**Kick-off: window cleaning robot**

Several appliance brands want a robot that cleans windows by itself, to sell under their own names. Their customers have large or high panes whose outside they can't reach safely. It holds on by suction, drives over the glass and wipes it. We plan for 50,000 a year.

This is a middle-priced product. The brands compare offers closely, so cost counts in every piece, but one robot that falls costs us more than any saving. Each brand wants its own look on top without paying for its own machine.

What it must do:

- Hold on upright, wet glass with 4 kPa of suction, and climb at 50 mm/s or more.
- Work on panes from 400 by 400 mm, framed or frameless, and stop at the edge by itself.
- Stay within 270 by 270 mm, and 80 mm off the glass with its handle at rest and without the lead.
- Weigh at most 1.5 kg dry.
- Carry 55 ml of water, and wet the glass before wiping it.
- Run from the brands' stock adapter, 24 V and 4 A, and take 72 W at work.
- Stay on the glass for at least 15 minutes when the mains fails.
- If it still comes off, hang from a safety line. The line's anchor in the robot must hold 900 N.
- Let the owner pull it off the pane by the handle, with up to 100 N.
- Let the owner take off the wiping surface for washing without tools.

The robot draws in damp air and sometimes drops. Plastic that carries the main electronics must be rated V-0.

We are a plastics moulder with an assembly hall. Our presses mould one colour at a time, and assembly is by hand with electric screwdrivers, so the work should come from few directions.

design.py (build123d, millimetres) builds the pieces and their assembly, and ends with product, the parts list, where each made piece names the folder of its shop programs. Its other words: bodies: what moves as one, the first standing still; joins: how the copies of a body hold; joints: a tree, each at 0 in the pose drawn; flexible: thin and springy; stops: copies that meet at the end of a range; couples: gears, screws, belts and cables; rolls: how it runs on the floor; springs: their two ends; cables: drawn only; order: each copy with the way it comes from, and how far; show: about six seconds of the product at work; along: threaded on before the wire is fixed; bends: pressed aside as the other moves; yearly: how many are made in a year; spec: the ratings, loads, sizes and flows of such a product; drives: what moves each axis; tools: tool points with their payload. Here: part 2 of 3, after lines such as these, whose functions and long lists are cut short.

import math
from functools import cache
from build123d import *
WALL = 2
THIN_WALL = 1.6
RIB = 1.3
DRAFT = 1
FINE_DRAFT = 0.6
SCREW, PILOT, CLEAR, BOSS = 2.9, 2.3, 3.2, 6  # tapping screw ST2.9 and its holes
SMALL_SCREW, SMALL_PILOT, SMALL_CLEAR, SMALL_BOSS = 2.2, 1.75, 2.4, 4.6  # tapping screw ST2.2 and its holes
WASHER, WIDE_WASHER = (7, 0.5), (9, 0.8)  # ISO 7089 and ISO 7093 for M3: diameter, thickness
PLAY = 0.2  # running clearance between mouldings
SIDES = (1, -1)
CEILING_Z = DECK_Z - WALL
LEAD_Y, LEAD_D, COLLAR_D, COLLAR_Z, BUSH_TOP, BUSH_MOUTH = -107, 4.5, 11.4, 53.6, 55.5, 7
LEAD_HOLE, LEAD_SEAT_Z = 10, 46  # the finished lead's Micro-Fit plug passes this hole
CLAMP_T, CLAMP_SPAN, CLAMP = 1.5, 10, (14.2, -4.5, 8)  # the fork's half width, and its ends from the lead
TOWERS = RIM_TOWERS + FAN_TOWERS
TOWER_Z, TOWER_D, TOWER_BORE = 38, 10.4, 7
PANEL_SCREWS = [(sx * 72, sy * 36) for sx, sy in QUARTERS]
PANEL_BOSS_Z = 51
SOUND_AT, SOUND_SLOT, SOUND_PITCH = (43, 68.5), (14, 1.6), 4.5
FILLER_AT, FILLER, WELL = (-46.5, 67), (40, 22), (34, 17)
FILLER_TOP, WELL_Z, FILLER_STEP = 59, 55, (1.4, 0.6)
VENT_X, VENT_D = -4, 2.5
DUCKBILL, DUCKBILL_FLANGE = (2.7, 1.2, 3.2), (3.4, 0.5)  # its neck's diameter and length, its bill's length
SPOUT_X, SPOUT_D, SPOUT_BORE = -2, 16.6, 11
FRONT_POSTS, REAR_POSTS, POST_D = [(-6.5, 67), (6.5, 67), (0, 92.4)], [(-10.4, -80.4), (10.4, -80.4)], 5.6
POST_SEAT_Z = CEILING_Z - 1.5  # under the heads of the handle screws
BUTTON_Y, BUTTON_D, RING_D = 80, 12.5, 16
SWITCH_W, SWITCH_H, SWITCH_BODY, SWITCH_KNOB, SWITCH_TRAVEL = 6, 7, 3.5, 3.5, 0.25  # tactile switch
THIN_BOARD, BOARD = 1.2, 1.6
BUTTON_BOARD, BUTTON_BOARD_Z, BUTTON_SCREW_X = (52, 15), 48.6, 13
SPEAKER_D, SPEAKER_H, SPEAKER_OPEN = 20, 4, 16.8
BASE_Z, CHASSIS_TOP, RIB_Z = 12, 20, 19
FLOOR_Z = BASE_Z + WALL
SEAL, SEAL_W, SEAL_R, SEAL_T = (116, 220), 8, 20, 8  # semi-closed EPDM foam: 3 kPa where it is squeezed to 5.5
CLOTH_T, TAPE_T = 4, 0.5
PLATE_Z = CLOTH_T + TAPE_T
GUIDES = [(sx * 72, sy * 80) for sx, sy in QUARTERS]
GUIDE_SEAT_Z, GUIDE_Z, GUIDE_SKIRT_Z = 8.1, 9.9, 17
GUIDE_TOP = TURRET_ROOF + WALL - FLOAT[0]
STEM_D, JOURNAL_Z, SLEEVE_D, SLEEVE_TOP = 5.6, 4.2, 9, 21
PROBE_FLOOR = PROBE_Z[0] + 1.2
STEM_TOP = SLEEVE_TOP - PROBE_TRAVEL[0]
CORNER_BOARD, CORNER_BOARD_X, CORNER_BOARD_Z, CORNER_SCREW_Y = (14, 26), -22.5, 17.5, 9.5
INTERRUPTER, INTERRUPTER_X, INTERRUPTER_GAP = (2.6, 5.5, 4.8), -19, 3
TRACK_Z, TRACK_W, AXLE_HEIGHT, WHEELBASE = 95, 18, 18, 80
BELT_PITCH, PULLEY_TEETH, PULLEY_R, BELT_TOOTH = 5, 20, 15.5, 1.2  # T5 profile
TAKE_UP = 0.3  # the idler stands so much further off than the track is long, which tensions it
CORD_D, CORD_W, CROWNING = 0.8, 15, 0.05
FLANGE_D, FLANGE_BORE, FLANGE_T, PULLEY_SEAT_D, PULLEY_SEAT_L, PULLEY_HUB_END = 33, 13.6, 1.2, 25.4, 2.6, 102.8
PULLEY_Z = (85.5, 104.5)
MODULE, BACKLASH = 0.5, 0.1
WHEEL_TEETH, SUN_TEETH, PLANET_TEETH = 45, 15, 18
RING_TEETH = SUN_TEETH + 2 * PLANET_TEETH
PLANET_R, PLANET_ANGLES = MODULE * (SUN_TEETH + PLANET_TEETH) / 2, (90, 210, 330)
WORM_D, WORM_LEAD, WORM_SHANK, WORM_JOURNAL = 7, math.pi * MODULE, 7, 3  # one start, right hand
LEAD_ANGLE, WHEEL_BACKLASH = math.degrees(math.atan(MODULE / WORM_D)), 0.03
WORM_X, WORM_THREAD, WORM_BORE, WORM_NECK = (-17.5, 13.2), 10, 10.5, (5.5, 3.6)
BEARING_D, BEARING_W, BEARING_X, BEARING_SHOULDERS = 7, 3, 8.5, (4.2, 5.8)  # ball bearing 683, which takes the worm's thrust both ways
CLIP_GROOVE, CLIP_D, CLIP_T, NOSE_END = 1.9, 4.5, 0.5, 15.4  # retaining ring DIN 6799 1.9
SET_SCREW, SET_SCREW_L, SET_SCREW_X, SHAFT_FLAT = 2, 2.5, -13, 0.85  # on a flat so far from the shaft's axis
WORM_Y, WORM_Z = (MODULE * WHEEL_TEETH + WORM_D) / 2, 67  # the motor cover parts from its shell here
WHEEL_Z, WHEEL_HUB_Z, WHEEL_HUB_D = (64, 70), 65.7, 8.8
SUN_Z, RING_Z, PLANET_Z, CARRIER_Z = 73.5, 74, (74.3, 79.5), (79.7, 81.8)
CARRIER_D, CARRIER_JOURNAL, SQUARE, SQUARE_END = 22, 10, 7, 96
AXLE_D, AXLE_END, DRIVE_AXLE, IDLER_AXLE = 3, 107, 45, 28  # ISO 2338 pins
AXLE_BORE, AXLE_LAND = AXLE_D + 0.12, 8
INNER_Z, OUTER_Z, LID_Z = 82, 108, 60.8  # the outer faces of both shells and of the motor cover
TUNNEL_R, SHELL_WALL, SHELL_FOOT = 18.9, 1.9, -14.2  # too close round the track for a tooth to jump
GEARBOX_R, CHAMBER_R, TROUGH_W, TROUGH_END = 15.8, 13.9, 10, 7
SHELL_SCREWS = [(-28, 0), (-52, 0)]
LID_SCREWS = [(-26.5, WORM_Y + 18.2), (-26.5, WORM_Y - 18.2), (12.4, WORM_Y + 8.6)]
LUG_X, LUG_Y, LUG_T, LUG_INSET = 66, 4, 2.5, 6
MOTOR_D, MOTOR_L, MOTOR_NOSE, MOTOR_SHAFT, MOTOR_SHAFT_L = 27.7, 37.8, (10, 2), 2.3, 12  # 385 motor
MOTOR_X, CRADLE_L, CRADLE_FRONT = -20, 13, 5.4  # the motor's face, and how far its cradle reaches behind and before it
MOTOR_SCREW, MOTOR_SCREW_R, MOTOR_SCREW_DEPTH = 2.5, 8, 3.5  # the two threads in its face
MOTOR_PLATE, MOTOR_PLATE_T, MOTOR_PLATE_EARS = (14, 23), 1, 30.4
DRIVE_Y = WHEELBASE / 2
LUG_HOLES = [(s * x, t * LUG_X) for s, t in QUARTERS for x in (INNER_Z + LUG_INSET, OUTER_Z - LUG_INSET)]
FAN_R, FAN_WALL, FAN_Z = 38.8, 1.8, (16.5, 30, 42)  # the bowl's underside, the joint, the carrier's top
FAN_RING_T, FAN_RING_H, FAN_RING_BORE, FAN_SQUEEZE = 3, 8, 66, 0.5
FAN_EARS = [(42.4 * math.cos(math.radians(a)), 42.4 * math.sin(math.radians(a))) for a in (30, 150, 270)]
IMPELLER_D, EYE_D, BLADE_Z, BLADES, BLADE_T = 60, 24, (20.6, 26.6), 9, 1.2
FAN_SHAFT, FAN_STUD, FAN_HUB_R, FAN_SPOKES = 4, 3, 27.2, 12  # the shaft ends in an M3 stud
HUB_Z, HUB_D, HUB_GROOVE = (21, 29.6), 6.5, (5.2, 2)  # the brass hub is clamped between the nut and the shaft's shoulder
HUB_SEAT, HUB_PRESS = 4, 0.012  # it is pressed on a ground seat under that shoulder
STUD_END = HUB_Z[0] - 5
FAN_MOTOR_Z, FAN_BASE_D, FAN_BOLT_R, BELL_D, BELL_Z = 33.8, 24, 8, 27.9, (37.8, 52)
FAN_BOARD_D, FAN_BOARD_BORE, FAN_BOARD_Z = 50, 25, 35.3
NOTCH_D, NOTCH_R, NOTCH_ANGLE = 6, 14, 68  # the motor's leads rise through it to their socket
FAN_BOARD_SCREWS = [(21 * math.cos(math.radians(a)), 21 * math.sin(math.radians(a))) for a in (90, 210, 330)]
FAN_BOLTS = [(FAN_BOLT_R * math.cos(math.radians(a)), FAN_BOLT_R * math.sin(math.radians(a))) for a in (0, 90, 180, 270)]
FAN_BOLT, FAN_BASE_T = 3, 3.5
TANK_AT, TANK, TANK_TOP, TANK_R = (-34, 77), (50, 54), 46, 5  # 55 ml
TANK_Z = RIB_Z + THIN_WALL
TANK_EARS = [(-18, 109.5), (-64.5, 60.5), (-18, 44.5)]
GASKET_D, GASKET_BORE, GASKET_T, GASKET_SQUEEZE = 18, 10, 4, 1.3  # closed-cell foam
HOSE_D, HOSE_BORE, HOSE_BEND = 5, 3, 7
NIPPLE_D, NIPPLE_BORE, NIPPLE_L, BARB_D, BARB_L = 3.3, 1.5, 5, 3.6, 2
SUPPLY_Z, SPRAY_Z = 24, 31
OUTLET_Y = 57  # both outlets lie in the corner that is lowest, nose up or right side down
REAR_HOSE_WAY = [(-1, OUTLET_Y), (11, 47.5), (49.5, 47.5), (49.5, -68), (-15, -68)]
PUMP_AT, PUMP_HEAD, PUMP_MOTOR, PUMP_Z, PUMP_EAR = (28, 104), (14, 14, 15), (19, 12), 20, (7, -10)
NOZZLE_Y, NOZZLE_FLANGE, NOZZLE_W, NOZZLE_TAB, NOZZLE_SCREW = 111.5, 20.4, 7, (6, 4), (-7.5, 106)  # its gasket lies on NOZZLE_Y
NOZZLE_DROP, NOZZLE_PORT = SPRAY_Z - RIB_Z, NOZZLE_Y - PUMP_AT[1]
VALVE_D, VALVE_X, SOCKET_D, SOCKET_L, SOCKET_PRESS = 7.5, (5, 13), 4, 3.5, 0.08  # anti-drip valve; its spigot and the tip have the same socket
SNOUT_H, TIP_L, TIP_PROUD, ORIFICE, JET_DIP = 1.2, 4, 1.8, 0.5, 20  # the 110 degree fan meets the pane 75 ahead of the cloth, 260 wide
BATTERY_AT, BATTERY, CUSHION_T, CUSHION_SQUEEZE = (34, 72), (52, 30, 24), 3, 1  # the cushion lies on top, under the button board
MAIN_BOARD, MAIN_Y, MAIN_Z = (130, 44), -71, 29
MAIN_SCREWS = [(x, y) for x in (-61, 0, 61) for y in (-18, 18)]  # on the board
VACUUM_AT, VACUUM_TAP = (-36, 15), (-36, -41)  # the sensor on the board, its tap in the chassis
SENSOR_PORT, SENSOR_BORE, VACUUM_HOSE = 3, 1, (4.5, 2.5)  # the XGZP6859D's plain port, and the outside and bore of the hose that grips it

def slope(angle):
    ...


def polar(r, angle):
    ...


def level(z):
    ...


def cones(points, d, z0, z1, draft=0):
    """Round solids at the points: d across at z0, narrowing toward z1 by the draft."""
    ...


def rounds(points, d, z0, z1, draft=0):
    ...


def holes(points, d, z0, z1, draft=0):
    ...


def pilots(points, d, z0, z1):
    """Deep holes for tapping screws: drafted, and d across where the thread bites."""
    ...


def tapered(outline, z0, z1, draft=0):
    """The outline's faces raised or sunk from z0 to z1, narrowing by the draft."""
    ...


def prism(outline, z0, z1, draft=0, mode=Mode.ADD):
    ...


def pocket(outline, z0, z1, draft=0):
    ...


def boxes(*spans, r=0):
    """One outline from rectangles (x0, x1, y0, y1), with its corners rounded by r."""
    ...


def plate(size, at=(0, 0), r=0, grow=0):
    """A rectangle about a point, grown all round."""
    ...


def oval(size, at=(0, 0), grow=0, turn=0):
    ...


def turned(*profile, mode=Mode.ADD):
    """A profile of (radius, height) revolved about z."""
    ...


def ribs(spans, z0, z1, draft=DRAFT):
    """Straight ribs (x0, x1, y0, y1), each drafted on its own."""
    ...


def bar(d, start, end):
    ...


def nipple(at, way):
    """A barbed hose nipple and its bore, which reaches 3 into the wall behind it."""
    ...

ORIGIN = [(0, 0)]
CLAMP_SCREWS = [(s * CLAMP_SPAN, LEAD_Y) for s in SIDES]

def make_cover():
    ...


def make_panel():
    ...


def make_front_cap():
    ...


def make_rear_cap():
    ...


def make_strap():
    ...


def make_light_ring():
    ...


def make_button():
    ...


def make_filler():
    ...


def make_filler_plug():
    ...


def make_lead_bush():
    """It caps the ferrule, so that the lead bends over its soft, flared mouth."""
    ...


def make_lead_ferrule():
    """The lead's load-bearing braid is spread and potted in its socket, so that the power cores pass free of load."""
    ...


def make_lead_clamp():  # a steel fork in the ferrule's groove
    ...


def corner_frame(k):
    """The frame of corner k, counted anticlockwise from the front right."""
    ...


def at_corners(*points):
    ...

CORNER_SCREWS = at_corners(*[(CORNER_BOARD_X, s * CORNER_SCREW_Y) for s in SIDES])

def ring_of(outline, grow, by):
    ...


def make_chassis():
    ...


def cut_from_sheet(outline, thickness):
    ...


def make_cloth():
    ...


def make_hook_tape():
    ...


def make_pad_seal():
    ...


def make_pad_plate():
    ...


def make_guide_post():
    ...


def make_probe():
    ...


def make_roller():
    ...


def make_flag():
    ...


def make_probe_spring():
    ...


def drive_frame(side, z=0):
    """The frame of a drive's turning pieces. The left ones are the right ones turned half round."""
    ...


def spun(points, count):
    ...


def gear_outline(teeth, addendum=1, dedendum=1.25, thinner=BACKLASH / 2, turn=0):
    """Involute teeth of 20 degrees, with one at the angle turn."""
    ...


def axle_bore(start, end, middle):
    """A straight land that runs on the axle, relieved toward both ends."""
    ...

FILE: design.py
def make_worm():
    """Its axis is z, with z = 0 over the wheel's axle."""
    (start, end), tip, root = WORM_X, WORM_D / 2 + MODULE, WORM_D / 2 - 1.25 * MODULE
    half, shank, journal, neck = WORM_THREAD / 2, WORM_SHANK / 2, WORM_JOURNAL / 2, WORM_NECK[0] / 2
    turns = math.ceil(half / WORM_LEAD) + 1
    gap = [(r, WORM_LEAD / 4 + BACKLASH / 4 + (r - WORM_D / 2) * slope(20)) for r in (root, tip + 0.1)]
    section = Face(Wire.make_polygon([(r, 0, -w) for r, w in gap] + [(r, 0, w) for r, w in gap[::-1]]))
    groove = Solid.sweep(section, Wire([Edge.make_helix(WORM_LEAD, WORM_LEAD, WORM_D / 2)]), is_frenet=True)
    with BuildPart() as worm:
        turned((0, -half), (tip, -half), (tip, half), (0, half))
        for k in range(-turns, turns):
            add(groove.translate((0, 0, k * WORM_LEAD)), mode=Mode.SUBTRACT)
        turned((0, start), (shank - 0.3, start), (shank, start + 0.3), (shank, -half - WORM_NECK[1]), (neck, -half - WORM_NECK[1]), (neck, -half), (0, -half))
        shoulder, clip = BEARING_SHOULDERS[0] / 2, BEARING_X + BEARING_W
        turned((0, half), (shoulder, half), (shoulder, BEARING_X), (journal, BEARING_X), (journal, clip), (CLIP_GROOVE / 2, clip), (CLIP_GROOVE / 2, clip + CLIP_T + 0.05),
               (journal, clip + CLIP_T + 0.05), (journal, end - 0.3), (journal - 0.3, end), (0, end))
        bore = MOTOR_SHAFT / 2
        turned((0, start), (bore + 0.3, start), (bore, start + 0.3), (bore, start + WORM_BORE), (0, start + WORM_BORE + bore / slope(59)), mode=Mode.SUBTRACT)
        add(bar(SET_SCREW, (0, 0, SET_SCREW_X), (-WORM_SHANK, 0, SET_SCREW_X)), mode=Mode.SUBTRACT)
    return worm.part


def wheel_blank():
    """Worm wheel and sun in one, as moulded."""
    with BuildPart() as wheel:
        rounds(ORIGIN, MODULE * (WHEEL_TEETH + 2), *WHEEL_Z, FINE_DRAFT)
        holes(ORIGIN, MODULE * WHEEL_TEETH - 4.4, WHEEL_Z[0], WHEEL_Z[1] - WALL, DRAFT)
        rounds(ORIGIN, BOSS + 0.4, WHEEL_Z[1] - WALL, WHEEL_HUB_Z, DRAFT)
        rounds(ORIGIN, WHEEL_HUB_D, WHEEL_Z[1], SUN_Z, DRAFT)
        prism(gear_outline(SUN_TEETH, turn=PLANET_ANGLES[0]), SUN_Z, PLANET_Z[1])
        axle_bore(WHEEL_HUB_Z, PLANET_Z[1], WHEEL_HUB_Z + AXLE_LAND / 2 + 0.5)
    return wheel.part


def make_worm_wheel():
    """Its teeth are a right-hand helix at the worm's lead angle."""
    width = WHEEL_Z[1] - WHEEL_Z[0] + 2
    twist = math.degrees(width * slope(LEAD_ANGLE) / (MODULE * WHEEL_TEETH / 2))
    teeth = gear_outline(WHEEL_TEETH, 1.2, thinner=WHEEL_BACKLASH, turn=90 - twist / 2).translate((0, 0, WHEEL_Z[0] - 1))
    with BuildPart() as wheel:
        add(wheel_blank())
        helix = Solid.extrude_linear_with_rotation(teeth, (0, 0, WHEEL_Z[0] - 1), (0, 0, width), twist)
        add(helix + cones(ORIGIN, 2 * WHEEL_HUB_D, WHEEL_Z[1], CARRIER_Z[0]), mode=Mode.INTERSECT)
    return wheel.part


def make_partition():
    bore, rim, foot = WHEEL_HUB_D / 2 + PLAY / 2, CHAMBER_R - 0.2, WHEEL_Z[1] + PLAY
    with BuildPart() as partition:
        turned((bore + 0.05, foot), (bore + 1.2, foot), (bore + 1.3, RING_Z - 1.2), (rim, RING_Z - 1.2), (rim, RING_Z), (bore, RING_Z))
    return partition.part


def make_planet():
    with BuildPart() as planet:
        prism(gear_outline(PLANET_TEETH, addendum=0.9), *PLANET_Z)
        holes(ORIGIN, AXLE_BORE, *PLANET_Z)
    return planet.part


def make_carrier():
    shoulder = PULLEY_Z[0] - FLANGE_T
    with BuildPart() as carrier:
        rounds(ORIGIN, CARRIER_D, *CARRIER_Z)
        rounds([polar(PLANET_R, a) for a in PLANET_ANGLES], AXLE_D + 0.02, CARRIER_Z[0], PLANET_Z[0], FINE_DRAFT)
        rounds(ORIGIN, CARRIER_JOURNAL, CARRIER_Z[1], shoulder)
        prism(plate((SQUARE, SQUARE), r=0.6), shoulder, SQUARE_END, FINE_DRAFT)
        holes(ORIGIN, AXLE_BORE + 0.35, CARRIER_Z[0], SQUARE_END, FINE_DRAFT)
    return carrier.part


def pulley(hub_d, hub_end):
    """A T5 pulley, 31.0 across. Its draft runs both ways from the middle and crowns it, and its flanges are the pulley covers."""
    r, floor = PULLEY_R + CROWNING, PULLEY_R - BELT_TOOTH - 0.1
    grooves = spun([(math.sqrt(r ** 2 - 1.5 ** 2), -1.5), (floor, -0.95), (floor, 0.95), (math.sqrt(r ** 2 - 1.5 ** 2), 1.5)], PULLEY_TEETH)
    teeth = Face(Wire.make_polygon([p for groove in grooves for p in groove]))
    with BuildPart() as wheel:
        for end, hub, way in zip(PULLEY_Z, (PULLEY_Z[0] - FLANGE_T, hub_end), (-1, 1)):
            web = TRACK_Z + way * WALL / 2
            prism(teeth, TRACK_Z, end, FINE_DRAFT)
            holes(ORIGIN, PULLEY_SEAT_D, end, web, FINE_DRAFT)
            rounds(ORIGIN, hub_d + 0.2, web, hub, DRAFT)
    return wheel.part


def make_drive_pulley():
    foot = PULLEY_Z[0] - FLANGE_T
    with BuildPart() as wheel:
        add(pulley(SQUARE + 5.6, SQUARE_END + 1.8))
        rounds(ORIGIN, AXLE_D + 3.6, SQUARE_END, PULLEY_HUB_END, DRAFT)
        pocket(plate((SQUARE + PLAY, SQUARE + PLAY), r=0.5), foot, SQUARE_END + PLAY, FINE_DRAFT)
        holes(ORIGIN, AXLE_BORE, SQUARE_END, PULLEY_HUB_END)
    return wheel.part


def make_idler_pulley():
    with BuildPart() as wheel:
        add(pulley(AXLE_D + 4.2, PULLEY_HUB_END))
        axle_bore(PULLEY_Z[0] - FLANGE_T, PULLEY_HUB_END, TRACK_Z)
    return wheel.part


def make_pulley_cover():
    """A pulley's flange: centred by its spigot, and kept on by the shell beside it."""
    face, seat, lip = PULLEY_Z[1], PULLEY_SEAT_D / 2 - PLAY, PULLEY_Z[1] - PULLEY_SEAT_L
    with BuildPart() as cover:
        turned((FLANGE_BORE / 2, face), (seat - 1.2, face), (seat - 1.2, lip), (seat - 0.3, lip), (seat, lip + 0.4), (seat, face), (FLANGE_D / 2, face),
               (FLANGE_D / 2, face + FLANGE_T), (FLANGE_BORE / 2, face + FLANGE_T))
    return cover.part


@cache
def make_track_cord():
    """Glass-fibre cord, wound in one open layer on the mould's core, on the pitch line. It is drawn as a band"""
    with BuildPart() as cord:
        with BuildSketch(level(-CORD_W / 2)):
            with Locations((-WHEELBASE / 2, 0)):
                SlotCenterToCenter(WHEELBASE, 2 * (PULLEY_R + CORD_D))
                SlotCenterToCenter(WHEELBASE, 2 * PULLEY_R, mode=Mode.SUBTRACT)
        extrude(amount=CORD_W)
    return cord.part


@cache
def make_track():
    """Moulded round its cord, with 52 teeth inside, and a cross groove in the tread over each."""
    places = [Location(polar(PULLEY_R, a), a) for a in range(-90, 90, 360 // PULLEY_TEETH)]
    places += [Location((-x, PULLEY_R), 90) for x in range(0, WHEELBASE, BELT_PITCH)]
    places += [Pos(-WHEELBASE, 0) * Rot(0, 0, 180) * p for p in places]
    tread = AXLE_HEIGHT - PULLEY_R
    with BuildPart() as track:
        with BuildSketch(level(-TRACK_W / 2)):
            with Locations((-WHEELBASE / 2, 0)):
                SlotCenterToCenter(WHEELBASE, 2 * AXLE_HEIGHT)
                SlotCenterToCenter(WHEELBASE, 2 * PULLEY_R, mode=Mode.SUBTRACT)
            with Locations(places):
                Polygon((0.3, -1.25), (0.3, 1.25), (-0.2, 1.25), (-BELT_TOOTH, 0.85), (-BELT_TOOTH, -0.85), (-0.2, -1.25), align=None)
                Polygon((tread + 0.2, -0.8), (tread + 0.2, 0.8), (tread - 0.7, 0.5), (tread - 0.7, -0.5), align=None, mode=Mode.SUBTRACT)
        extrude(amount=TRACK_W)
        add(make_track_cord(), mode=Mode.SUBTRACT)
    return track.part


def tunnel_outline(r, foot):
    with BuildSketch() as outline:
        with Locations((-WHEELBASE / 2, 0)):
            SlotCenterToCenter(WHEELBASE, 2 * r)
        add(boxes((-2 * WHEELBASE, WHEELBASE, foot, 2 * r)), mode=Mode.INTERSECT)
    return outline.sketch


def lug_holes(z):
    return [(s * LUG_X - DRIVE_Y, z) for s in SIDES]


def half_tunnel(face):
    """Half of the tunnel round a track, from its outer face to the track's middle, with a lug at each end."""
    way, outside = math.copysign(1, TRACK_Z - face), TUNNEL_R + SHELL_WALL
    floor = face + way * WALL
    with BuildPart() as shell:
        prism(tunnel_outline(outside, SHELL_FOOT), face, TRACK_Z, FINE_DRAFT)
        pocket(tunnel_outline(TUNNEL_R + 0.1, -TUNNEL_R + 0.5), TRACK_Z, floor, FINE_DRAFT)
        ribs([(-WHEELBASE + 19, -19, SHELL_FOOT + 0.1, SHELL_FOOT + 1.9)], floor, TRACK_Z - way * 0.5, FINE_DRAFT)  # shoe behind the track's lower run
        lean, reach = LUG_INSET * slope(FINE_DRAFT), LUG_X + BOSS / 2 + 0.6
        ribs([(s * (DRIVE_Y + TUNNEL_R) - DRIVE_Y, s * reach - DRIVE_Y, LUG_Y - lean, LUG_Y + LUG_T + lean) for s in SIDES], face, face + way * (LUG_INSET + 4), FINE_DRAFT)
        add([bar(CLEAR, (x, LUG_Y - 1, z), (x, LUG_Y + LUG_T + 1, z)) for x, z in lug_holes(face + way * LUG_INSET)], mode=Mode.SUBTRACT)
    return shell.part


def gearbox_outline():
    with BuildSketch() as outline:
        Circle(GEARBOX_R)
        for end, width in ((TROUGH_END + SHELL_WALL, TROUGH_W), (NOSE_END, BEARING_D)):
            add(boxes((MOTOR_X, end, WORM_Y - width / 2 - SHELL_WALL, WORM_Y + width / 2 + SHELL_WALL)))
    return outline.sketch


def cradle_outline(grow=0):
    half = MOTOR_D / 2 + SHELL_WALL + grow
    return boxes((MOTOR_X - CRADLE_L - grow, MOTOR_X + CRADLE_FRONT + grow, WORM_Y - half, WORM_Y + half))


def trough_outline():
    return boxes((MOTOR_X + CRADLE_FRONT, TROUGH_END, WORM_Y - TROUGH_W / 2, WORM_Y + TROUGH_W / 2))


def along_worm(d, x0, x1):
    return bar(d, (x0, WORM_Y, WORM_Z), (x1, WORM_Y, WORM_Z))


def split_seats():
    """Seats that shell and cover share: the motor's can, the worm's shank, and its bearing between two shoulders."""
    return [along_worm(MOTOR_D, MOTOR_X - CRADLE_L - 1, MOTOR_X - CRADLE_L + 3), along_worm(WORM_SHANK + 1, MOTOR_X, MOTOR_X + CRADLE_FRONT + 0.8),
            along_worm(BEARING_SHOULDERS[1], TROUGH_END - 1, WORM_X[1] + 0.5), along_worm(BEARING_D, BEARING_X, BEARING_X + BEARING_W + 0.05)]


def ear_webs():
    (x0, y0), (x1, y1), (x2, y2) = LID_SCREWS
    return [(x0 - 1.5, x0 + 1.5, y0 - 3.6, y0 - 1.3), (x1 - 1.5, x1 + 1.5, y1 + 1.3, y1 + 3.6), (x2 - 1.5, x2 + 1.5, y2 - 3.6, y2 - 1.3)]


@cache
def make_inner_shell():
    idler, floor, ears = [(-WHEELBASE - TAKE_UP, 0)], INNER_Z + WALL, MOTOR_PLATE_EARS / 2
    collar = boxes((MOTOR_X - 2, MOTOR_X + MOTOR_PLATE_T + 2, WORM_Y - ears - WALL, WORM_Y + ears + WALL))
    with BuildSketch() as back:
        add([gearbox_outline(), cradle_outline(), collar, boxes(*ear_webs())])
        with Locations(LID_SCREWS):
            Circle(SMALL_BOSS / 2 + 0.1)
    with BuildSketch() as grease_room:
        add(trough_outline())
        Circle(GEARBOX_R - 0.4, mode=Mode.SUBTRACT)
    with BuildSketch() as under_bearing:
        add(boxes((BEARING_X + 0.2, NOSE_END - SHELL_WALL, WORM_Y - 2.2, WORM_Y + 2.2)))
        Circle(GEARBOX_R - 0.2, mode=Mode.SUBTRACT)
    with BuildPart() as shell:
        add(half_tunnel(INNER_Z))
        prism(back.sketch, INNER_Z, floor)
        prism(gearbox_outline(), INNER_Z, WORM_Z, FINE_DRAFT)
        prism(cradle_outline(), INNER_Z, WORM_Z, FINE_DRAFT)
        prism(collar, INNER_Z, WORM_Z, FINE_DRAFT)
        ribs(ear_webs(), INNER_Z, WORM_Z, FINE_DRAFT)
        rounds(LID_SCREWS, SMALL_BOSS + 0.2, INNER_Z, WORM_Z, FINE_DRAFT)
        pilots(LID_SCREWS, SMALL_PILOT, WORM_Z, WORM_Z + 7)

        # gear chamber with the ring gear, and the worm's trough
        holes(ORIGIN, 2 * CHAMBER_R, WORM_Z, RING_Z, DRAFT)
        pocket(gear_outline(RING_TEETH, 1.25, 0.85, -BACKLASH / 2, PLANET_ANGLES[0] + 180 / RING_TEETH), RING_Z, INNER_Z)
        holes(ORIGIN, CARRIER_JOURNAL + PLAY, INNER_Z, floor)
        pocket(trough_outline(), WORM_Z, WORM_Z + TROUGH_W / 2, FINE_DRAFT)
        pocket(grease_room.sketch, WORM_Z, INNER_Z, DRAFT)
        pocket(under_bearing.sketch, WORM_Z, INNER_Z, FINE_DRAFT)

        # motor cradle, with grooves for the ears of the motor plate
        pocket(boxes((MOTOR_X - CRADLE_L + 2, MOTOR_X + CRADLE_FRONT - SHELL_WALL, WORM_Y - MOTOR_D / 2, WORM_Y + MOTOR_D / 2)), WORM_Z, INNER_Z, FINE_DRAFT)
        add(split_seats(), mode=Mode.SUBTRACT)
        pocket(plate((MOTOR_PLATE_T, MOTOR_PLATE_EARS), (MOTOR_X + MOTOR_PLATE_T / 2, WORM_Y), grow=PLAY), WORM_Z, WORM_Z + MOTOR_PLATE[0] / 2 + 0.1, FINE_DRAFT)

        # idler's axle seat, and bosses for the outer shell
        rounds(idler, BOSS + 0.4, INNER_Z, AXLE_END - IDLER_AXLE - 1.2, DRAFT)
        holes(idler, AXLE_D, floor, AXLE_END - IDLER_AXLE)
        rounds(SHELL_SCREWS, BOSS + 0.4, floor, TRACK_Z, FINE_DRAFT)
        pilots(SHELL_SCREWS, PILOT, TRACK_Z, floor)
    return shell.part


@cache
def make_outer_shell():
    axles, floor = [(0, 0), (-WHEELBASE - TAKE_UP, 0)], OUTER_Z - WALL
    with BuildPart() as shell:
        add(half_tunnel(OUTER_Z))
        rounds(axles, BOSS + 0.6, floor, PULLEY_HUB_END + PLAY)
        holes(axles, AXLE_D, PULLEY_HUB_END, AXLE_END + 0.1)
        rounds(SHELL_SCREWS, BOSS + 4, floor, TRACK_Z - 1, FINE_DRAFT)
        holes(SHELL_SCREWS, BOSS + 0.4, TRACK_Z - 1, TRACK_Z)
        holes(SHELL_SCREWS, BOSS + 0.6, OUTER_Z, TRACK_Z + WALL, FINE_DRAFT)
        holes(SHELL_SCREWS, CLEAR, TRACK_Z, TRACK_Z + WALL)
    return shell.part


def motor_hood():
    """The motor cover's outside."""
    with BuildPart() as hood:
        prism(cradle_outline(-0.15), WORM_Z, WORM_Z - MOTOR_D, FINE_DRAFT)
        add(along_worm(MOTOR_D + 2 * SHELL_WALL - 0.4, MOTOR_X - CRADLE_L - 1, 0), mode=Mode.INTERSECT)
        prism(gearbox_outline(), WORM_Z, LID_Z, DRAFT)
    return hood.part


@cache
def make_motor_cover():
    floor, deep = LID_Z + 1.7, WORM_Z - MOTOR_D
    with BuildSketch() as ears:
        add(boxes(*ear_webs()))
        with Locations(LID_SCREWS):
            Circle(SMALL_BOSS / 2)
    with BuildPart() as cover:
        add(motor_hood())
        prism(ears.sketch, WORM_Z, WORM_Z - WALL)
        holes(LID_SCREWS, SMALL_CLEAR, WORM_Z - WALL, WORM_Z)
        holes(ORIGIN, 2 * CHAMBER_R, WORM_Z, floor, DRAFT)
        pocket(trough_outline(), WORM_Z, floor, DRAFT)
        seat = tapered(boxes((MOTOR_X - CRADLE_L - 1, MOTOR_X + CRADLE_FRONT - SHELL_WALL, WORM_Y - MOTOR_D, WORM_Y + MOTOR_D)), WORM_Z, deep, FINE_DRAFT)[0]
        add([seat & along_worm(MOTOR_D, MOTOR_X - CRADLE_L - 2, 0), *split_seats()[1:]], mode=Mode.SUBTRACT)
        rounds(ORIGIN, BOSS + 0.4, floor, WHEEL_HUB_Z - PLAY)
        holes(ORIGIN, AXLE_D, WHEEL_HUB_Z, AXLE_END - DRIVE_AXLE)
    return cover.part


def motor_plate_outline():
    """Its x points outward, where the ears lie in the inner shell's grooves under the motor cover."""
    half_x, half_y = MOTOR_PLATE[0] / 2, MOTOR_PLATE[1] / 2
    with BuildSketch() as outline:
        add(boxes((-half_x, half_x, -half_y, half_y), (0.1, half_x, -MOTOR_PLATE_EARS / 2, MOTOR_PLATE_EARS / 2), r=0.8))
        Circle((MOTOR_NOSE[0] + 0.1) / 2, mode=Mode.SUBTRACT)
        with Locations([(0, s * MOTOR_SCREW_R) for s in SIDES]):
            Circle((MOTOR_SCREW + 0.3) / 2, mode=Mode.SUBTRACT)
    return outline.sketch


def make_motor_plate():
    return cut_from_sheet(motor_plate_outline(), MOTOR_PLATE_T)


def other_hand(piece):
    with BuildPart() as mirrored:
        add(piece)
        mirror(about=Plane.XY, mode=Mode.REPLACE)
    return mirrored.part


def make_left_inner_shell():
    return other_hand(make_inner_shell())


def make_left_outer_shell():
    return other_hand(make_outer_shell())


def make_left_motor_cover():
    return other_hand(make_motor_cover())


# ======== Suction fan

def blades(grow=0):
    """Backward-curved blades; the impeller turns clockwise seen from above, which would tighten its nut."""
    eye, tip = EYE_D / 2 + 1.2, IMPELLER_D / 2 - 1.2
    with BuildSketch() as outline:
        with PolarLocations(0, BLADES):
            SlotArc(Edge.make_three_point_arc(polar(eye, 0), polar((eye + tip) / 2, 36), polar(tip, 60)), BLADE_T + 2 * grow)
    return outline.sketch


def make_impeller_hub():
    """Knurled, and grooved against pulling out."""
    (foot, top), r, bore, middle = HUB_Z, HUB_D / 2, FAN_STUD / 2, sum(HUB_Z) / 2
    with BuildPart() as hub:
        turned((bore, foot), (r, foot), (r, top - 0.3), (r - 0.3, top), (bore + 0.1, top), (bore, top - 0.1))
        turned(*[(d / 2, middle + s * HUB_GROOVE[1] / 2) for d, s in ((HUB_GROOVE[0], -1), (HUB_D, -1), (HUB_D, 1), (HUB_GROOVE[0], 1))], mode=Mode.SUBTRACT)
    return hub.part


def make_impeller():
    """Moulded round its brass hub, which stands proud at both ends, so that the nut clamps only metal."""
    (low, high), hub, foot, top = BLADE_Z, HUB_D / 2, HUB_Z[0] + 1, HUB_Z[1] - 1
    with BuildPart() as impeller:
        turned((hub - 1, foot), (hub + 1.5, foot), (hub + 1.7, high - 1.6), (hub + 3, high), (IMPELLER_D / 2, high),
               (IMPELLER_D / 2, high + 1.4), (hub + 1.6, high + 1.4), (hub + 1.5, top), (hub - 1, top))
        prism(blades(), high, low - 0.4, FINE_DRAFT)
        add(make_impeller_hub(), mode=Mode.SUBTRACT)
    return impeller.part


def make_shroud():
    top, eye = BLADE_Z[0], EYE_D / 2
    with BuildPart() as shroud:
        turned((eye, top - 3.6), (eye + 1.2, top - 3.6), (eye + 1.2, top - 1.4), (IMPELLER_D / 2, top - 1.4), (IMPELLER_D / 2, top), (eye + 0.4, top), (eye, top - 0.8))
        pocket(blades(-0.03), top, top - 0.4)  # the blades' tips are welded into these grooves
    return shroud.part


def make_fan_bowl():
    (foot, joint, _), eye = FAN_Z, EYE_D / 2 + 1.6
    with BuildPart() as bowl:
        rounds(ORIGIN, 2 * FAN_R, joint, foot, FINE_DRAFT)
        chamfer(bowl.edges().group_by(Axis.Z)[0], 0.5)
        rounds(FAN_EARS, SMALL_BOSS + 0.2, joint, joint - 6, DRAFT)
        for x, y in FAN_EARS:
            prism(boxes((FAN_R - 1, math.hypot(x, y), -1.2, 1.2)).rotate(Axis.Z, math.degrees(math.atan2(y, x))), joint, joint - 6, DRAFT)
        holes(ORIGIN, 2 * (FAN_R - FAN_WALL), joint, foot + FAN_WALL, FINE_DRAFT)
        holes(ORIGIN, 2 * eye, foot, foot + FAN_WALL)
        holes(FAN_EARS, SMALL_PILOT, joint, joint - 6)
    return bowl.part


def make_fan_carrier():
    (_, joint, top), inside = FAN_Z, FAN_R - FAN_WALL
    deck, seat, base = joint + FAN_WALL, FAN_MOTOR_Z - FAN_WALL, FAN_BASE_D / 2
    with BuildPart() as carrier:
        turned((inside - 1.4, joint - 1.2), (inside - 0.5, joint - 1.2), (inside - 0.1, joint), (FAN_R, joint), (FAN_R - 0.13, top), (inside + 0.12, top),
               (inside, deck), (inside - 1.4, joint + 0.8))
        turned((3, seat), (base + 0.2, seat), (base + 0.3, joint), (FAN_HUB_R, joint), (FAN_HUB_R - 0.1, top - 4), (FAN_HUB_R - 1.4, top - 4), (FAN_HUB_R - 1.5, deck),
               (base + 1.8, deck), (base + 1.7, FAN_MOTOR_Z), (3, FAN_MOTOR_Z))
        spoke = boxes((FAN_HUB_R - 0.7, inside + 0.8, -RIB / 2, RIB / 2))
        add([tapered(spoke.rotate(Axis.Z, (k + 0.5) * 360 / FAN_SPOKES), joint, top - 4, FINE_DRAFT)[0] for k in range(FAN_SPOKES)])
        for x, y in FAN_EARS:
            prism(oval((8.6, SMALL_BOSS + 0.6), (math.hypot(x, y) - 1.7, 0)).rotate(Axis.Z, math.degrees(math.atan2(y, x))) - Face(Wire.make_circle(inside + 0.5)), joint, deck)
        holes(FAN_EARS, SMALL_CLEAR, joint, deck)
        holes(FAN_BOLTS, CLEAR, seat, FAN_MOTOR_Z)
        rounds(FAN_BOARD_SCREWS, SMALL_BOSS, deck, FAN_BOARD_Z, DRAFT)
        holes(FAN_BOARD_SCREWS, SMALL_PILOT, FAN_BOARD_Z, joint)
    return carrier.part


def make_fan_ring():
    bore, grip, r = FAN_RING_BORE / 2, FAN_R - 0.45, FAN_R + FAN_RING_T
    with BuildPart() as ring:
        turned((bore, 0), (r - 0.5, 0), (r, 0.5), (r, FAN_RING_H), (grip + 0.8, FAN_RING_H), (grip, FAN_RING_H - 0.8), (grip, FAN_RING_T), (bore, FAN_RING_T))
    return ring.part


# ======== Spray

TANK_OUTLETS = [(TANK_AT[0] + TANK[0] / 2 - 0.2, OUTLET_Y, z) for z in (SPRAY_Z, SUPPLY_Z)]  # to the front and the rear pump
NECK = [(FILLER_AT[0] + SPOUT_X, FILLER_AT[1])]


def tank_outline(grow=0):
    return plate(TANK, TANK_AT, TANK_R, grow)


def make_tank():
    with BuildPart() as tank:
        prism(tank_outline(), TANK_Z, TANK_TOP, DRAFT)
        pocket(tank_outline(-THIN_WALL), TANK_Z, TANK_TOP - THIN_WALL, DRAFT)
        rounds(NECK, GASKET_D + 2, TANK_TOP, TANK_TOP + 1)
        holes(NECK, GASKET_D + 0.3, TANK_TOP, TANK_TOP + 1)
        holes(NECK, GASKET_BORE, TANK_TOP - THIN_WALL, TANK_TOP)
        for at in TANK_OUTLETS:
            nipple(at, (1, 0, 0))
    return tank.part


def make_tank_base():
    with BuildPart() as base:
        with BuildSketch(level(RIB_Z)):
            add(tank_outline(0.8))
            for x, y in TANK_EARS:
                across = abs(x - TANK_AT[0]) > TANK[0] / 2
                inward = math.copysign(2.5, TANK_AT[0] - x if across else TANK_AT[1] - y)
                add(oval((BOSS + 6, BOSS + 1), (x + inward * across, y + inward * (not across)), turn=0 if across else 90))
            with Locations(TANK_EARS):
                Circle(SMALL_CLEAR / 2, mode=Mode.SUBTRACT)
        extrude(amount=THIN_WALL)
        prism(ring_of(tank_outline, -THIN_WALL - 0.1, 1.1), TANK_Z, TANK_Z + 1.5)  # tongue that locates the weld
    return base.part


def gasket_outline():
    return Face(Wire.make_circle(GASKET_D / 2), [Wire.make_circle(GASKET_BORE / 2)])


def make_filler_gasket():
    return cut_from_sheet(gasket_outline(), GASKET_T)


TIP_PLACE = Location(Plane((0, 0, 0), x_dir=(1, 0, 0), z_dir=(0, *polar(1, 90 - JET_DIP))))
NOZZLE_EYE = (NOZZLE_SCREW[0], NOZZLE_DROP, NOZZLE_SCREW[1] - NOZZLE_Y)


def valve_socket(reach=0):
    start, end = ((x, 0, -NOZZLE_PORT) for x in (VALVE_X[0] - SOCKET_L, VALVE_X[0] + reach))
    return bar(SOCKET_D, start, end) + bar(NIPPLE_BORE - 0.3, (0, 0, -NOZZLE_PORT), start)


def nozzle_blank():
    """Its z looks out through the cover, from the gasket's seat. Its y points down, to the foot and its tab on the chassis."""
    half, r, drop, back = NOZZLE_W / 2, NOZZLE_FLANGE / 2, NOZZLE_DROP, -NOZZLE_PORT - NOZZLE_W / 2
    with BuildPart() as nozzle:
        with BuildSketch():
            Circle(r)
            add(boxes((-r, r, 0, drop), (-NOZZLE_TAB[0] / 2, NOZZLE_TAB[0] / 2, drop, drop + NOZZLE_TAB[1])))
        extrude(amount=-THIN_WALL)
        rounds(ORIGIN, GASKET_BORE + 0.4, 0, SNOUT_H)
        prism(boxes((-half, half, -half, half), r=2), -THIN_WALL, back, FINE_DRAFT)
        prism(boxes((0, VALVE_X[0], 0.4 - half, half - 0.4)), -THIN_WALL, back + 0.4, FINE_DRAFT)
        prism(boxes((-r, -half, drop - THIN_WALL, drop)), -THIN_WALL, NOZZLE_EYE[2] - 2.7, FINE_DRAFT)
        holes(ORIGIN, NIPPLE_BORE + 0.3, SNOUT_H, -NOZZLE_PORT - 1)
        add(valve_socket(), mode=Mode.SUBTRACT)
    return nozzle.part


def make_nozzle():
    floor, r = TIP_PROUD - TIP_L, SOCKET_D / 2
    section = Face(Wire.make_polygon([(0, 0, floor - r / slope(59)), (r, 0, floor), (r, 0, TIP_L), (0, 0, TIP_L)]))
    with BuildPart() as nozzle:
        add(nozzle_blank())
        add(TIP_PLACE * Solid.revolve(section, 360, Axis.Z), mode=Mode.SUBTRACT)
        add(bar(SMALL_CLEAR, *[Vector(NOZZLE_EYE) + (0, y, 0) for y in (1, -3)]), mode=Mode.SUBTRACT)
    return nozzle.part


def hose(*points, d=HOSE_D, bore=HOSE_BORE):
    """A silicone hose through corner points, bent round at each."""
    with BuildPart() as tube:
        with BuildLine() as path:
            FilletPolyline(*points, radius=HOSE_BEND)
        with BuildSketch(Plane(points[0], z_dir=Vector(points[1]) - Vector(points[0]))):
            Circle(d / 2)
            Circle(bore / 2, mode=Mode.SUBTRACT)
        sweep(path=path.line)
    return tube.part


def make_spray_hose():
    start, end = ((x, PUMP_AT[1], SPRAY_Z) for x in (VALVE_X[1] + 0.5, PUMP_AT[0] - 0.5))
    with BuildPart() as tube:
        add(bar(HOSE_D, start, end))
        add(bar(HOSE_BORE, start, end), mode=Mode.SUBTRACT)
    return tube.part


def make_front_hose():
    x, y, z = TANK_OUTLETS[0]
    return hose((x + 0.7, y, z), (x + 12.2, y, z), (x + 12.2, PUMP_AT[1], SUPPLY_Z), (PUMP_AT[0] - 0.5, PUMP_AT[1], SUPPLY_Z))

def make_rear_hose():
    x, y, z = TANK_OUTLETS[1]
    return hose((x + 0.7, y, z), *[(*p, z) for p in REAR_HOSE_WAY], (REAR_HOSE_WAY[-1][0], -PUMP_AT[1], z), (0.5 - PUMP_AT[0], -PUMP_AT[1], z))


def make_vacuum_hose():
    (x, y), sensor_y, top, (d, bore) = VACUUM_TAP, MAIN_Y + VACUUM_AT[1], MAIN_Z + 18.5, VACUUM_HOSE
    return hose((x, y, FLOOR_Z + 1.5), (x, y, top), (x, sensor_y, top), (x, sensor_y, MAIN_Z + BOARD + 4), d=d, bore=bore)


# ======== Boards and the battery's cushion

def board(outline, drills, thickness):
    with BuildPart() as pcb:
        prism(outline, 0, thickness)
        for places, d in drills:
            holes(places, d, 0, thickness)
    return pcb.part


def make_main_board():
    return board(plate(MAIN_BOARD, r=2), [(MAIN_SCREWS, CLEAR)], BOARD)


def make_button_board():
    return board(plate(BUTTON_BOARD, r=2), [([(s * BUTTON_SCREW_X, 0) for s in SIDES], SMALL_CLEAR)], THIN_BOARD)


def make_corner_board():
    return board(plate(CORNER_BOARD, r=2), [([(0, s * CORNER_SCREW_Y) for s in SIDES], SMALL_CLEAR)], THIN_BOARD)


def make_fan_board():
    return board(Face(Wire.make_circle(FAN_BOARD_D / 2)), [(ORIGIN, FAN_BOARD_BORE), ([polar(NOTCH_R, NOTCH_ANGLE)], NOTCH_D), (FAN_BOARD_SCREWS, SMALL_CLEAR)], THIN_BOARD)


def cushion_outline():
    return plate(BATTERY, r=3, grow=-1)


def make_battery_cushion():
    return cut_from_sheet(cushion_outline(), CUSHION_T)


# ======== Bought parts

def tapping_screw(d, length):
    head, high = round(1.9 * d, 1), 0.83 * d
    with BuildPart() as screw:
        turned((0, -length), (0.1 * d, -length), (d / 2, 0.8 * d - length), (d / 2, 0), (head / 2, 0), (head / 2, 0.55 * high), (0.33 * head, high), (0, high))
        pocket(boxes((-0.5 * d, 0.5 * d, -0.12 * d, 0.12 * d), (-0.12 * d, 0.12 * d, -0.5 * d, 0.5 * d)), high, 0.45 * high)
    return screw.part


def pan_screw(d, length):
    """ISO 7045, with a thread-locking patch."""
    head, high = {2.5: (5, 2.1), 3: (5.6, 2.4)}[d]
    with BuildPart() as screw:
        turned((0, -length), (0.38 * d, -length), (d / 2, 0.12 * d - length), (d / 2, 0), (head / 2, 0), (head / 2, 0.45 * high), (0.29 * head, high), (0, high))
        pocket(boxes((-0.45 * d, 0.45 * d, -0.12 * d, 0.12 * d), (-0.12 * d, 0.12 * d, -0.45 * d, 0.45 * d)), high, 0.45 * high)
    return screw.part


def make_impeller_nut():
    """ISO 10511 M3."""
    with BuildPart() as nut:
        with BuildSketch():
            RegularPolygon(5.5 / 2, 6, major_radius=False)
        extrude(amount=2.4)
        rounds(ORIGIN, 5.2, 2.4, 4, 14)
        holes(ORIGIN, FAN_STUD, 0, 4)
    return nut.part


def make_set_screw():
    r = SET_SCREW / 2
    with BuildPart() as screw:
        turned((0, -SET_SCREW_L), (0.75 * r, -SET_SCREW_L), (r, 0.25 * r - SET_SCREW_L), (r, 0), (0, 0))
        with BuildSketch():
            RegularPolygon(0.45, 6, major_radius=False)
        extrude(amount=-0.8, mode=Mode.SUBTRACT)
    return screw.part


def washer(d, thickness):
    with BuildPart() as disc:
        turned((CLEAR / 2, 0), (d / 2, 0), (d / 2, thickness), (CLEAR / 2, thickness))
    return disc.part


def pin(d, length):
    with BuildPart() as dowel:
        rounds(ORIGIN, d, 0, length)
        chamfer(dowel.edges().filter_by(GeomType.CIRCLE), 0.1 * d)
    return dowel.part


def make_bearing_inner():
    with BuildPart() as ring:
        rounds(ORIGIN, 4.3, 0, BEARING_W)
        holes(ORIGIN, WORM_JOURNAL, 0, BEARING_W)
    return ring.part


def make_bearing_outer():
    """With the balls and shields."""
    r, top = BEARING_D / 2, BEARING_W
    with BuildPart() as ring:
        turned((2.85, 0), (r, 0), (r, top), (2.85, top), (2.85, top - 0.3), (2.2, top - 0.3), (2.2, 0.3), (2.85, 0.3))
    return ring.part


def make_worm_clip():
    with BuildPart() as clip:
        with BuildSketch():
            Circle(CLIP_D / 2)
            Circle(CLIP_GROOVE / 2, mode=Mode.SUBTRACT)
            add(boxes((0, CLIP_D, -0.8, 0.8)), mode=Mode.SUBTRACT)
        extrude(amount=CLIP_T)
    return clip.part


def make_drive_motor():
    """The can of a 385 motor: its face on z = 0, its shaft along z."""
    with BuildPart() as motor:
        rounds(ORIGIN, MOTOR_D, 0, 5.5 - MOTOR_L)
        fillet(motor.edges().group_by(Axis.Z)[-1], 0.9)
        rounds(ORIGIN, MOTOR_D - 1, 5.5 - MOTOR_L, -MOTOR_L)
        rounds(ORIGIN, MOTOR_NOSE[0], 0, MOTOR_NOSE[1])
        holes(ORIGIN, MOTOR_SHAFT + 0.04, MOTOR_NOSE[1], -MOTOR_L)
        holes([(s * MOTOR_SCREW_R, 0) for s in SIDES], MOTOR_SCREW, 0, -MOTOR_SCREW_DEPTH)
    return motor.part


def make_encoder_board():
    back = -MOTOR_L - THIN_WALL
    with BuildPart() as pcb:
        rounds(ORIGIN, MOTOR_D - 1, -MOTOR_L, back)
        holes(ORIGIN, 5, -MOTOR_L, back)
        prism(boxes((-13, -9, -5, 5)), back, back - 5)  # six-pole socket
        prism(boxes((8.6, 10.2, -2, 2), (-2, 2, 8.6, 10.2)), back, back - 4)  # Hall sensors
    return pcb.part


def make_motor_shaft():
    with BuildPart() as shaft:
        rounds(ORIGIN, MOTOR_SHAFT - 0.02, -MOTOR_L - 6, MOTOR_SHAFT_L)
        chamfer(shaft.edges().group_by(Axis.Z)[-1], 0.2)
        pocket(boxes((-SHAFT_FLAT, -MOTOR_SHAFT, -MOTOR_SHAFT, MOTOR_SHAFT)), MOTOR_SHAFT_L - 7.5, MOTOR_SHAFT_L)
    return shaft.part


def make_encoder_magnet():
    with BuildPart() as magnet:
        rounds(ORIGIN, 16, -MOTOR_L - 2.6, -MOTOR_L - 6)
        holes(ORIGIN, MOTOR_SHAFT - 0.02, -MOTOR_L - 2.6, -MOTOR_L - 6)
    return magnet.part


def make_fan_stator():
    """Base, bearing tube with two 684 ball bearings, and a nine-slot stator."""
    low, high = BELL_Z
    with BuildPart() as stator:
        rounds(ORIGIN, FAN_BASE_D, FAN_MOTOR_Z, FAN_MOTOR_Z + FAN_BASE_T)
        rounds(ORIGIN, 10, FAN_MOTOR_Z, high - 2)
        with BuildSketch(level(low + 2)):
            with PolarLocations(7.2, 9):
                Rectangle(7, 3.4)
        extrude(amount=high - low - 5)
        holes(ORIGIN, FAN_SHAFT + 0.04, FAN_MOTOR_Z, high)
        holes(FAN_BOLTS, FAN_BOLT, FAN_MOTOR_Z, low)
    return stator.part


def make_fan_rotor():
    (low, high), r, shaft, stud = BELL_Z, BELL_D / 2, FAN_SHAFT / 2, FAN_STUD / 2
    with BuildPart() as rotor:
        turned((0, STUD_END), (stud - 0.3, STUD_END), (stud, STUD_END + 0.3), (stud, HUB_Z[1]), (shaft, HUB_Z[1]), (shaft, high - 1.9), (3, high - 1.9), (3, high - 1),
               (r - 2.7, high - 1), (r - 2.7, low), (r, low), (r, high - 0.6), (r - 0.6, high), (0, high))
        rounds(ORIGIN, FAN_STUD + HUB_PRESS, HUB_Z[1], HUB_Z[1] - HUB_SEAT)
    return rotor.part


def make_pump():
    """Its head's face is on x = 0, with the outlet over the inlet."""
    (long, wide, high), (can, flats) = PUMP_HEAD, PUMP_MOTOR
    with BuildPart() as pump:
        prism(boxes((0, long, -wide / 2, wide / 2), r=1), PUMP_Z, PUMP_Z + high)
        with BuildSketch(Plane.YZ.offset(long)):
            with Locations((0, PUMP_Z + high / 2)):
                RectangleRounded(flats, high, 4)
        extrude(amount=can)
        prism(oval((9, SMALL_BOSS + 0.4), (PUMP_EAR[0], PUMP_EAR[1] + 2), turn=90), PUMP_Z, PUMP_Z + THIN_WALL)
        holes([PUMP_EAR], SMALL_CLEAR, PUMP_Z, PUMP_Z + THIN_WALL)
        for z in (SUPPLY_Z, SPRAY_Z):
            nipple((0, 0, z), (-1, 0, 0))
        pocket(boxes((2, 7, -3, 3)), SUPPLY_Z - 1.5, SPRAY_Z + 1.5)  # valve chamber
    return pump.part


def make_valve():
    """Its axis is z, with the spigot under its body and the barb on top; its spring and poppet stay undrawn."""
    length = VALVE_X[1] - VALVE_X[0]
    with BuildPart() as valve:
        rounds(ORIGIN, VALVE_D, 0, length)
        rounds(ORIGIN, SOCKET_D + SOCKET_PRESS, 0, 0.3 - SOCKET_L)
        chamfer(valve.edges().group_by(Axis.Z)[0], 0.3)
        nipple((0, 0, length), (0, 0, 1))
        holes(ORIGIN, NIPPLE_BORE, -SOCKET_L, length)
    return valve.part


def make_spray_tip():
    """A V groove across the domed end of its bore spreads the jet along x."""
    with BuildPart() as tip:
        rounds(ORIGIN, SOCKET_D + SOCKET_PRESS, TIP_PROUD, TIP_PROUD - TIP_L)
        chamfer(tip.edges().group_by(Axis.Z)[0], 0.3)
        turned((0, TIP_PROUD - TIP_L), (NIPPLE_BORE / 2, TIP_PROUD - TIP_L), (NIPPLE_BORE / 2, TIP_PROUD - 1.5), (ORIFICE / 2, TIP_PROUD - 1), (ORIFICE / 2, TIP_PROUD),
               (0, TIP_PROUD), mode=Mode.SUBTRACT)
        with BuildSketch(Plane.YZ):
            Polygon((0, TIP_PROUD - 1), (0.4, TIP_PROUD), (-0.4, TIP_PROUD), align=None)
        extrude(amount=SOCKET_D, both=True, mode=Mode.SUBTRACT)
    return tip.part


def make_vent_valve():
    """Its bill points into the tank: air gets in, and no water out."""
    (d, neck, bill), (flange, thick) = DUCKBILL, DUCKBILL_FLANGE
    with BuildPart() as valve:
        turned((0, -bill), (d / 2 - 0.2, -bill), (d / 2 - 0.2, -thick), (flange / 2, -thick), (flange / 2, 0), (d / 2, 0), (d / 2, neck), (0.6, neck), (0.6, -1), (0, 0.6 - bill))
        with BuildSketch(Plane.YZ):
            for s in SIDES:
                Polygon((s * 0.25, -bill), (s * d / 2, -bill), (s * d / 2, -thick - 0.2), align=None)
        extrude(amount=d, both=True, mode=Mode.SUBTRACT)
    return valve.part


def make_battery():
    with BuildPart() as pack:
        prism(plate(BATTERY), 0, BATTERY[2])
        fillet(pack.edges().filter_by(Axis.X), 2)
    return pack.part


def make_speaker():
    r = SPEAKER_D / 2
    with BuildPart() as speaker:
        turned((0, -SPEAKER_H), (5, -SPEAKER_H), (5, -2.5), (7.7, -2.5), (r - 1.9, -1), (r, -1), (r, 0), (SPEAKER_OPEN / 2, 0), (SPEAKER_OPEN / 2, -0.3), (3.6, -1.2), (0, -0.5))
    return speaker.part


def make_switch():
    with BuildPart() as body:
        prism(plate((SWITCH_W, SWITCH_W)), 0, SWITCH_BODY)
        prism(boxes(*[(-4.5, 4.5, s * 2.25 - 0.35, s * 2.25 + 0.35) for s in SIDES]), 0, 0.3)
        holes(ORIGIN, SWITCH_KNOB + PLAY, SWITCH_BODY, SWITCH_BODY - 0.8 - SWITCH_TRAVEL)
    return body.part


def make_switch_plunger():
    with BuildPart() as plunger:
        rounds(ORIGIN, SWITCH_KNOB, SWITCH_BODY - 0.8, SWITCH_H)
    return plunger.part


def make_interrupter():
    with BuildPart() as fork:
        prism(plate(INTERRUPTER), 0, INTERRUPTER[2])
        pocket(plate((INTERRUPTER[0], INTERRUPTER_GAP)), 1, INTERRUPTER[2])
    return fork.part


def make_vacuum_sensor():
    with BuildPart() as sensor:
        prism(plate((7, 7)), 0, 3.5)
        rounds(ORIGIN, SENSOR_PORT, 3.5, 3.5 + NIPPLE_L)
        holes(ORIGIN, SENSOR_BORE, 0.5, 3.5 + NIPPLE_L)
    return sensor.part


# ======== Assembly

def facing(point, way):
    """A screw's or washer's place: on the point, with its head toward the way."""
    return Location(Plane(point, z_dir=way))


def from_above(points, z):
    return [Pos(x, y, z) for x, y in points]


def from_below(points, z):
    return [Pos(x, y, z) * Rot(180, 0, 0) for x, y in points]


def on_drives(points, z, way):
    """Places on both drives, with heads outward (1) or inward (-1)."""
    return [facing((s * z, DRIVE_Y + x, AXLE_HEIGHT + y), (s * way, 0, 0)) for s in SIDES for x, y in points]


def worm_frame(side):
    return Location(Plane((side * WORM_Z, DRIVE_Y, AXLE_HEIGHT + WORM_Y), x_dir=(0, 0, -1), z_dir=(0, 1, 0)))


def planet_frame(side, angle):
    return drive_frame(side) * Location(polar(PLANET_R, angle), angle + 180 / PLANET_TEETH)


ENDS = (Rot(0, 0, 0), Rot(0, 0, 180))
CORNERS = [corner_frame(k) for k in range(4)]
DRIVES = [drive_frame(s) for s in SIDES]
IDLERS = [Pos(0, -WHEELBASE - TAKE_UP) * frame for frame in DRIVES]
TRACKS = [DRIVES[0] * Pos(-TAKE_UP / 2, 0, s * TRACK_Z) for s in SIDES]
BEARINGS = [worm_frame(s) * Pos(0, 0, BEARING_X) for s in SIDES]
MOTORS = [worm_frame(s) * Pos(0, 0, MOTOR_X) for s in SIDES]
SWITCH_PLACE = Pos(0, BUTTON_Y, BUTTON_BOARD_Z + THIN_BOARD)
NOZZLES = [end * Location(Plane((0, NOZZLE_Y, SPRAY_Z), x_dir=(1, 0, 0), z_dir=(0, 1, 0))) for end in ENDS]

if __name__ == "__main__":
    long_screw, short_screw, small_screw = tapping_screw(SCREW, 9.5), tapping_screw(SCREW, 6.5), tapping_screw(SMALL_SCREW, 6.5)
    wide_washer, plain_washer = washer(*WIDE_WASHER), washer(*WASHER)
    corner_axes = at_corners((0, 0))

    def copies(piece, places):
        return [place * piece for place in places]

    assembly = Compound(children=[
        Location() * make_chassis(),  # Chassis-1
        Location() * make_cover(),  # Cover-1
        Location() * make_panel(),  # Panel-1
        Location() * make_front_cap(),  # Front handle cap-1
        Location() * make_rear_cap(),  # Rear handle cap-1
        Location() * make_strap(),  # Strap-1
        Pos(0, BUTTON_Y) * make_light_ring(),  # Light ring-1
        Pos(0, BUTTON_Y) * make_button(),  # Button-1
        Pos(*FILLER_AT) * make_filler(),  # Filler-1
        Pos(*FILLER_AT) * make_filler_plug(),  # Filler plug-1
        Pos(FILLER_AT[0] + VENT_X, FILLER_AT[1], WELL_Z) * make_vent_valve(),  # Vent valve-1
        Pos(0, LEAD_Y) * make_lead_bush(),  # Lead bush-1
        Pos(0, LEAD_Y) * make_lead_ferrule(),  # Lead ferrule-1
        Pos(0, LEAD_Y, LEAD_SEAT_Z - CLAMP_T) * make_lead_clamp(),  # Lead clamp-1
        *copies(short_screw, from_below(CLAMP_SCREWS, LEAD_SEAT_Z - CLAMP_T)),  # Clamp screw
        Pos(0, BUTTON_Y, BUTTON_BOARD_Z) * make_button_board(),  # Button board-1
        SWITCH_PLACE * make_switch(),  # Tactile switch-1
        SWITCH_PLACE * make_switch_plunger(),  # Switch plunger-1
        Pos(*SOUND_AT, CEILING_Z) * make_speaker(),  # Loudspeaker-1
        *copies(long_screw, from_below(TOWERS, TOWER_Z - WALL)),  # Cover screw
        *copies(long_screw, from_below(FRONT_POSTS + REAR_POSTS, POST_SEAT_Z)),  # Handle screw
        *copies(small_screw, from_below(PANEL_SCREWS, PANEL_BOSS_Z - THIN_WALL)),  # Panel screw
        *copies(small_screw, from_below([(s * BUTTON_SCREW_X, BUTTON_Y) for s in SIDES], BUTTON_BOARD_Z)),  # Button board screw

        Location() * make_pad_plate(),  # Pad plate-1
        Pos(0, 0, CLOTH_T) * make_hook_tape(),  # Hook tape-1
        Location() * make_cloth(),  # Cloth-1
        Pos(0, 0, (PLATE_Z + WALL + BASE_Z - SEAL_T) / 2) * make_pad_seal(),  # Pad seal-1
        *copies(make_guide_post(), from_above(GUIDES, 0)),  # Guide post
        *copies(wide_washer, from_above(GUIDES, GUIDE_TOP) + from_below(GUIDES, GUIDE_SEAT_Z)),  # Guide washer
        *copies(short_screw, from_above(GUIDES, GUIDE_TOP + WIDE_WASHER[1]) + from_below(GUIDES, GUIDE_SEAT_Z - WIDE_WASHER[1])),  # Guide screw

        *copies(make_probe(), CORNERS),  # Probe
        *copies(make_roller(), CORNERS),  # Corner roller
        *copies(make_flag(), CORNERS),  # Probe flag
        *copies(make_probe_spring(), from_above(corner_axes, PROBE_FLOOR)),  # Probe spring
        *copies(plain_washer, from_below(corner_axes, JOURNAL_Z)),  # Roller washer
        *copies(short_screw, from_below(corner_axes, JOURNAL_Z - WASHER[1])),  # Roller screw
        *copies(small_screw, from_above(corner_axes, STEM_TOP + THIN_WALL)),  # Flag screw
        *copies(make_corner_board(), [c * Pos(CORNER_BOARD_X, 0, CORNER_BOARD_Z) for c in CORNERS]),  # Corner board
        *copies(make_interrupter(), [c * Pos(INTERRUPTER_X, 0, CORNER_BOARD_Z + THIN_BOARD) for c in CORNERS]),  # Photo-interrupter
        *copies(small_screw, from_above(CORNER_SCREWS, CORNER_BOARD_Z + THIN_BOARD)),  # Corner board screw

        DRIVES[0] * make_inner_shell(),  # Right inner shell-1
        DRIVES[0] * make_outer_shell(),  # Right outer shell-1
        DRIVES[0] * make_motor_cover(),  # Right motor cover-1
        DRIVES[0] * make_left_inner_shell(),  # Left inner shell-1
        DRIVES[0] * make_left_outer_shell(),  # Left outer shell-1
        DRIVES[0] * make_left_motor_cover(),  # Left motor cover-1
        *copies(make_drive_motor(), MOTORS),  # Drive motor
        *copies(make_motor_shaft(), MOTORS),  # Drive motor shaft
        *copies(make_motor_plate(), [Location(Plane(motor.position, x_dir=(s, 0, 0), z_dir=(0, 1, 0))) for s, motor in zip(SIDES, MOTORS)]),  # Motor plate
        *copies(pan_screw(MOTOR_SCREW, 4), [motor * Pos(s * MOTOR_SCREW_R, 0, MOTOR_PLATE_T) for motor in MOTORS for s in SIDES]),  # Drive motor screw
        *copies(make_encoder_board(), MOTORS),  # Encoder board
        *copies(make_encoder_magnet(), MOTORS),  # Encoder magnet
        *copies(make_worm(), [worm_frame(s) for s in SIDES]),  # Worm
        *copies(make_set_screw(), [worm_frame(s) * facing((-SHAFT_FLAT - SET_SCREW_L, 0, SET_SCREW_X), (-1, 0, 0)) for s in SIDES]),  # Worm set screw
        *copies(make_bearing_inner(), BEARINGS),  # Worm bearing inner ring
        *copies(make_bearing_outer(), BEARINGS),  # Worm bearing outer ring
        *copies(make_worm_clip(), [bearing * Pos(0, 0, BEARING_W) for bearing in BEARINGS]),  # Worm clip
        *copies(make_worm_wheel(), DRIVES),  # Worm wheel
        *copies(make_partition(), DRIVES),  # Partition
        *copies(make_planet(), [planet_frame(s, a) for s in SIDES for a in PLANET_ANGLES]),  # Planet
        *copies(make_carrier(), DRIVES),  # Planet carrier
        *copies(make_drive_pulley(), DRIVES),  # Drive pulley
        *copies(make_idler_pulley(), IDLERS),  # Idler pulley
        *copies(make_pulley_cover(), [*DRIVES, *IDLERS, *[p * Pos(0, 0, 2 * TRACK_Z) * Rot(180, 0, 0) for p in DRIVES + IDLERS]]),  # Pulley cover
        *copies(make_track(), TRACKS),  # Track
        *copies(make_track_cord(), TRACKS),  # Track cord
        *copies(pin(AXLE_D, DRIVE_AXLE), [d * Pos(0, 0, AXLE_END - DRIVE_AXLE) for d in DRIVES]),  # Drive axle
        *copies(pin(AXLE_D, IDLER_AXLE), [d * Pos(0, 0, AXLE_END - IDLER_AXLE) for d in IDLERS]),  # Idler axle
        *copies(long_screw, on_drives(SHELL_SCREWS, TRACK_Z + WALL, 1)),  # Shell screw
        *copies(small_screw, on_drives(LID_SCREWS, WORM_Z - WALL, -1)),  # Motor cover screw
        *copies(long_screw, from_above(LUG_HOLES, AXLE_HEIGHT + LUG_Y + LUG_T)),  # Lug screw
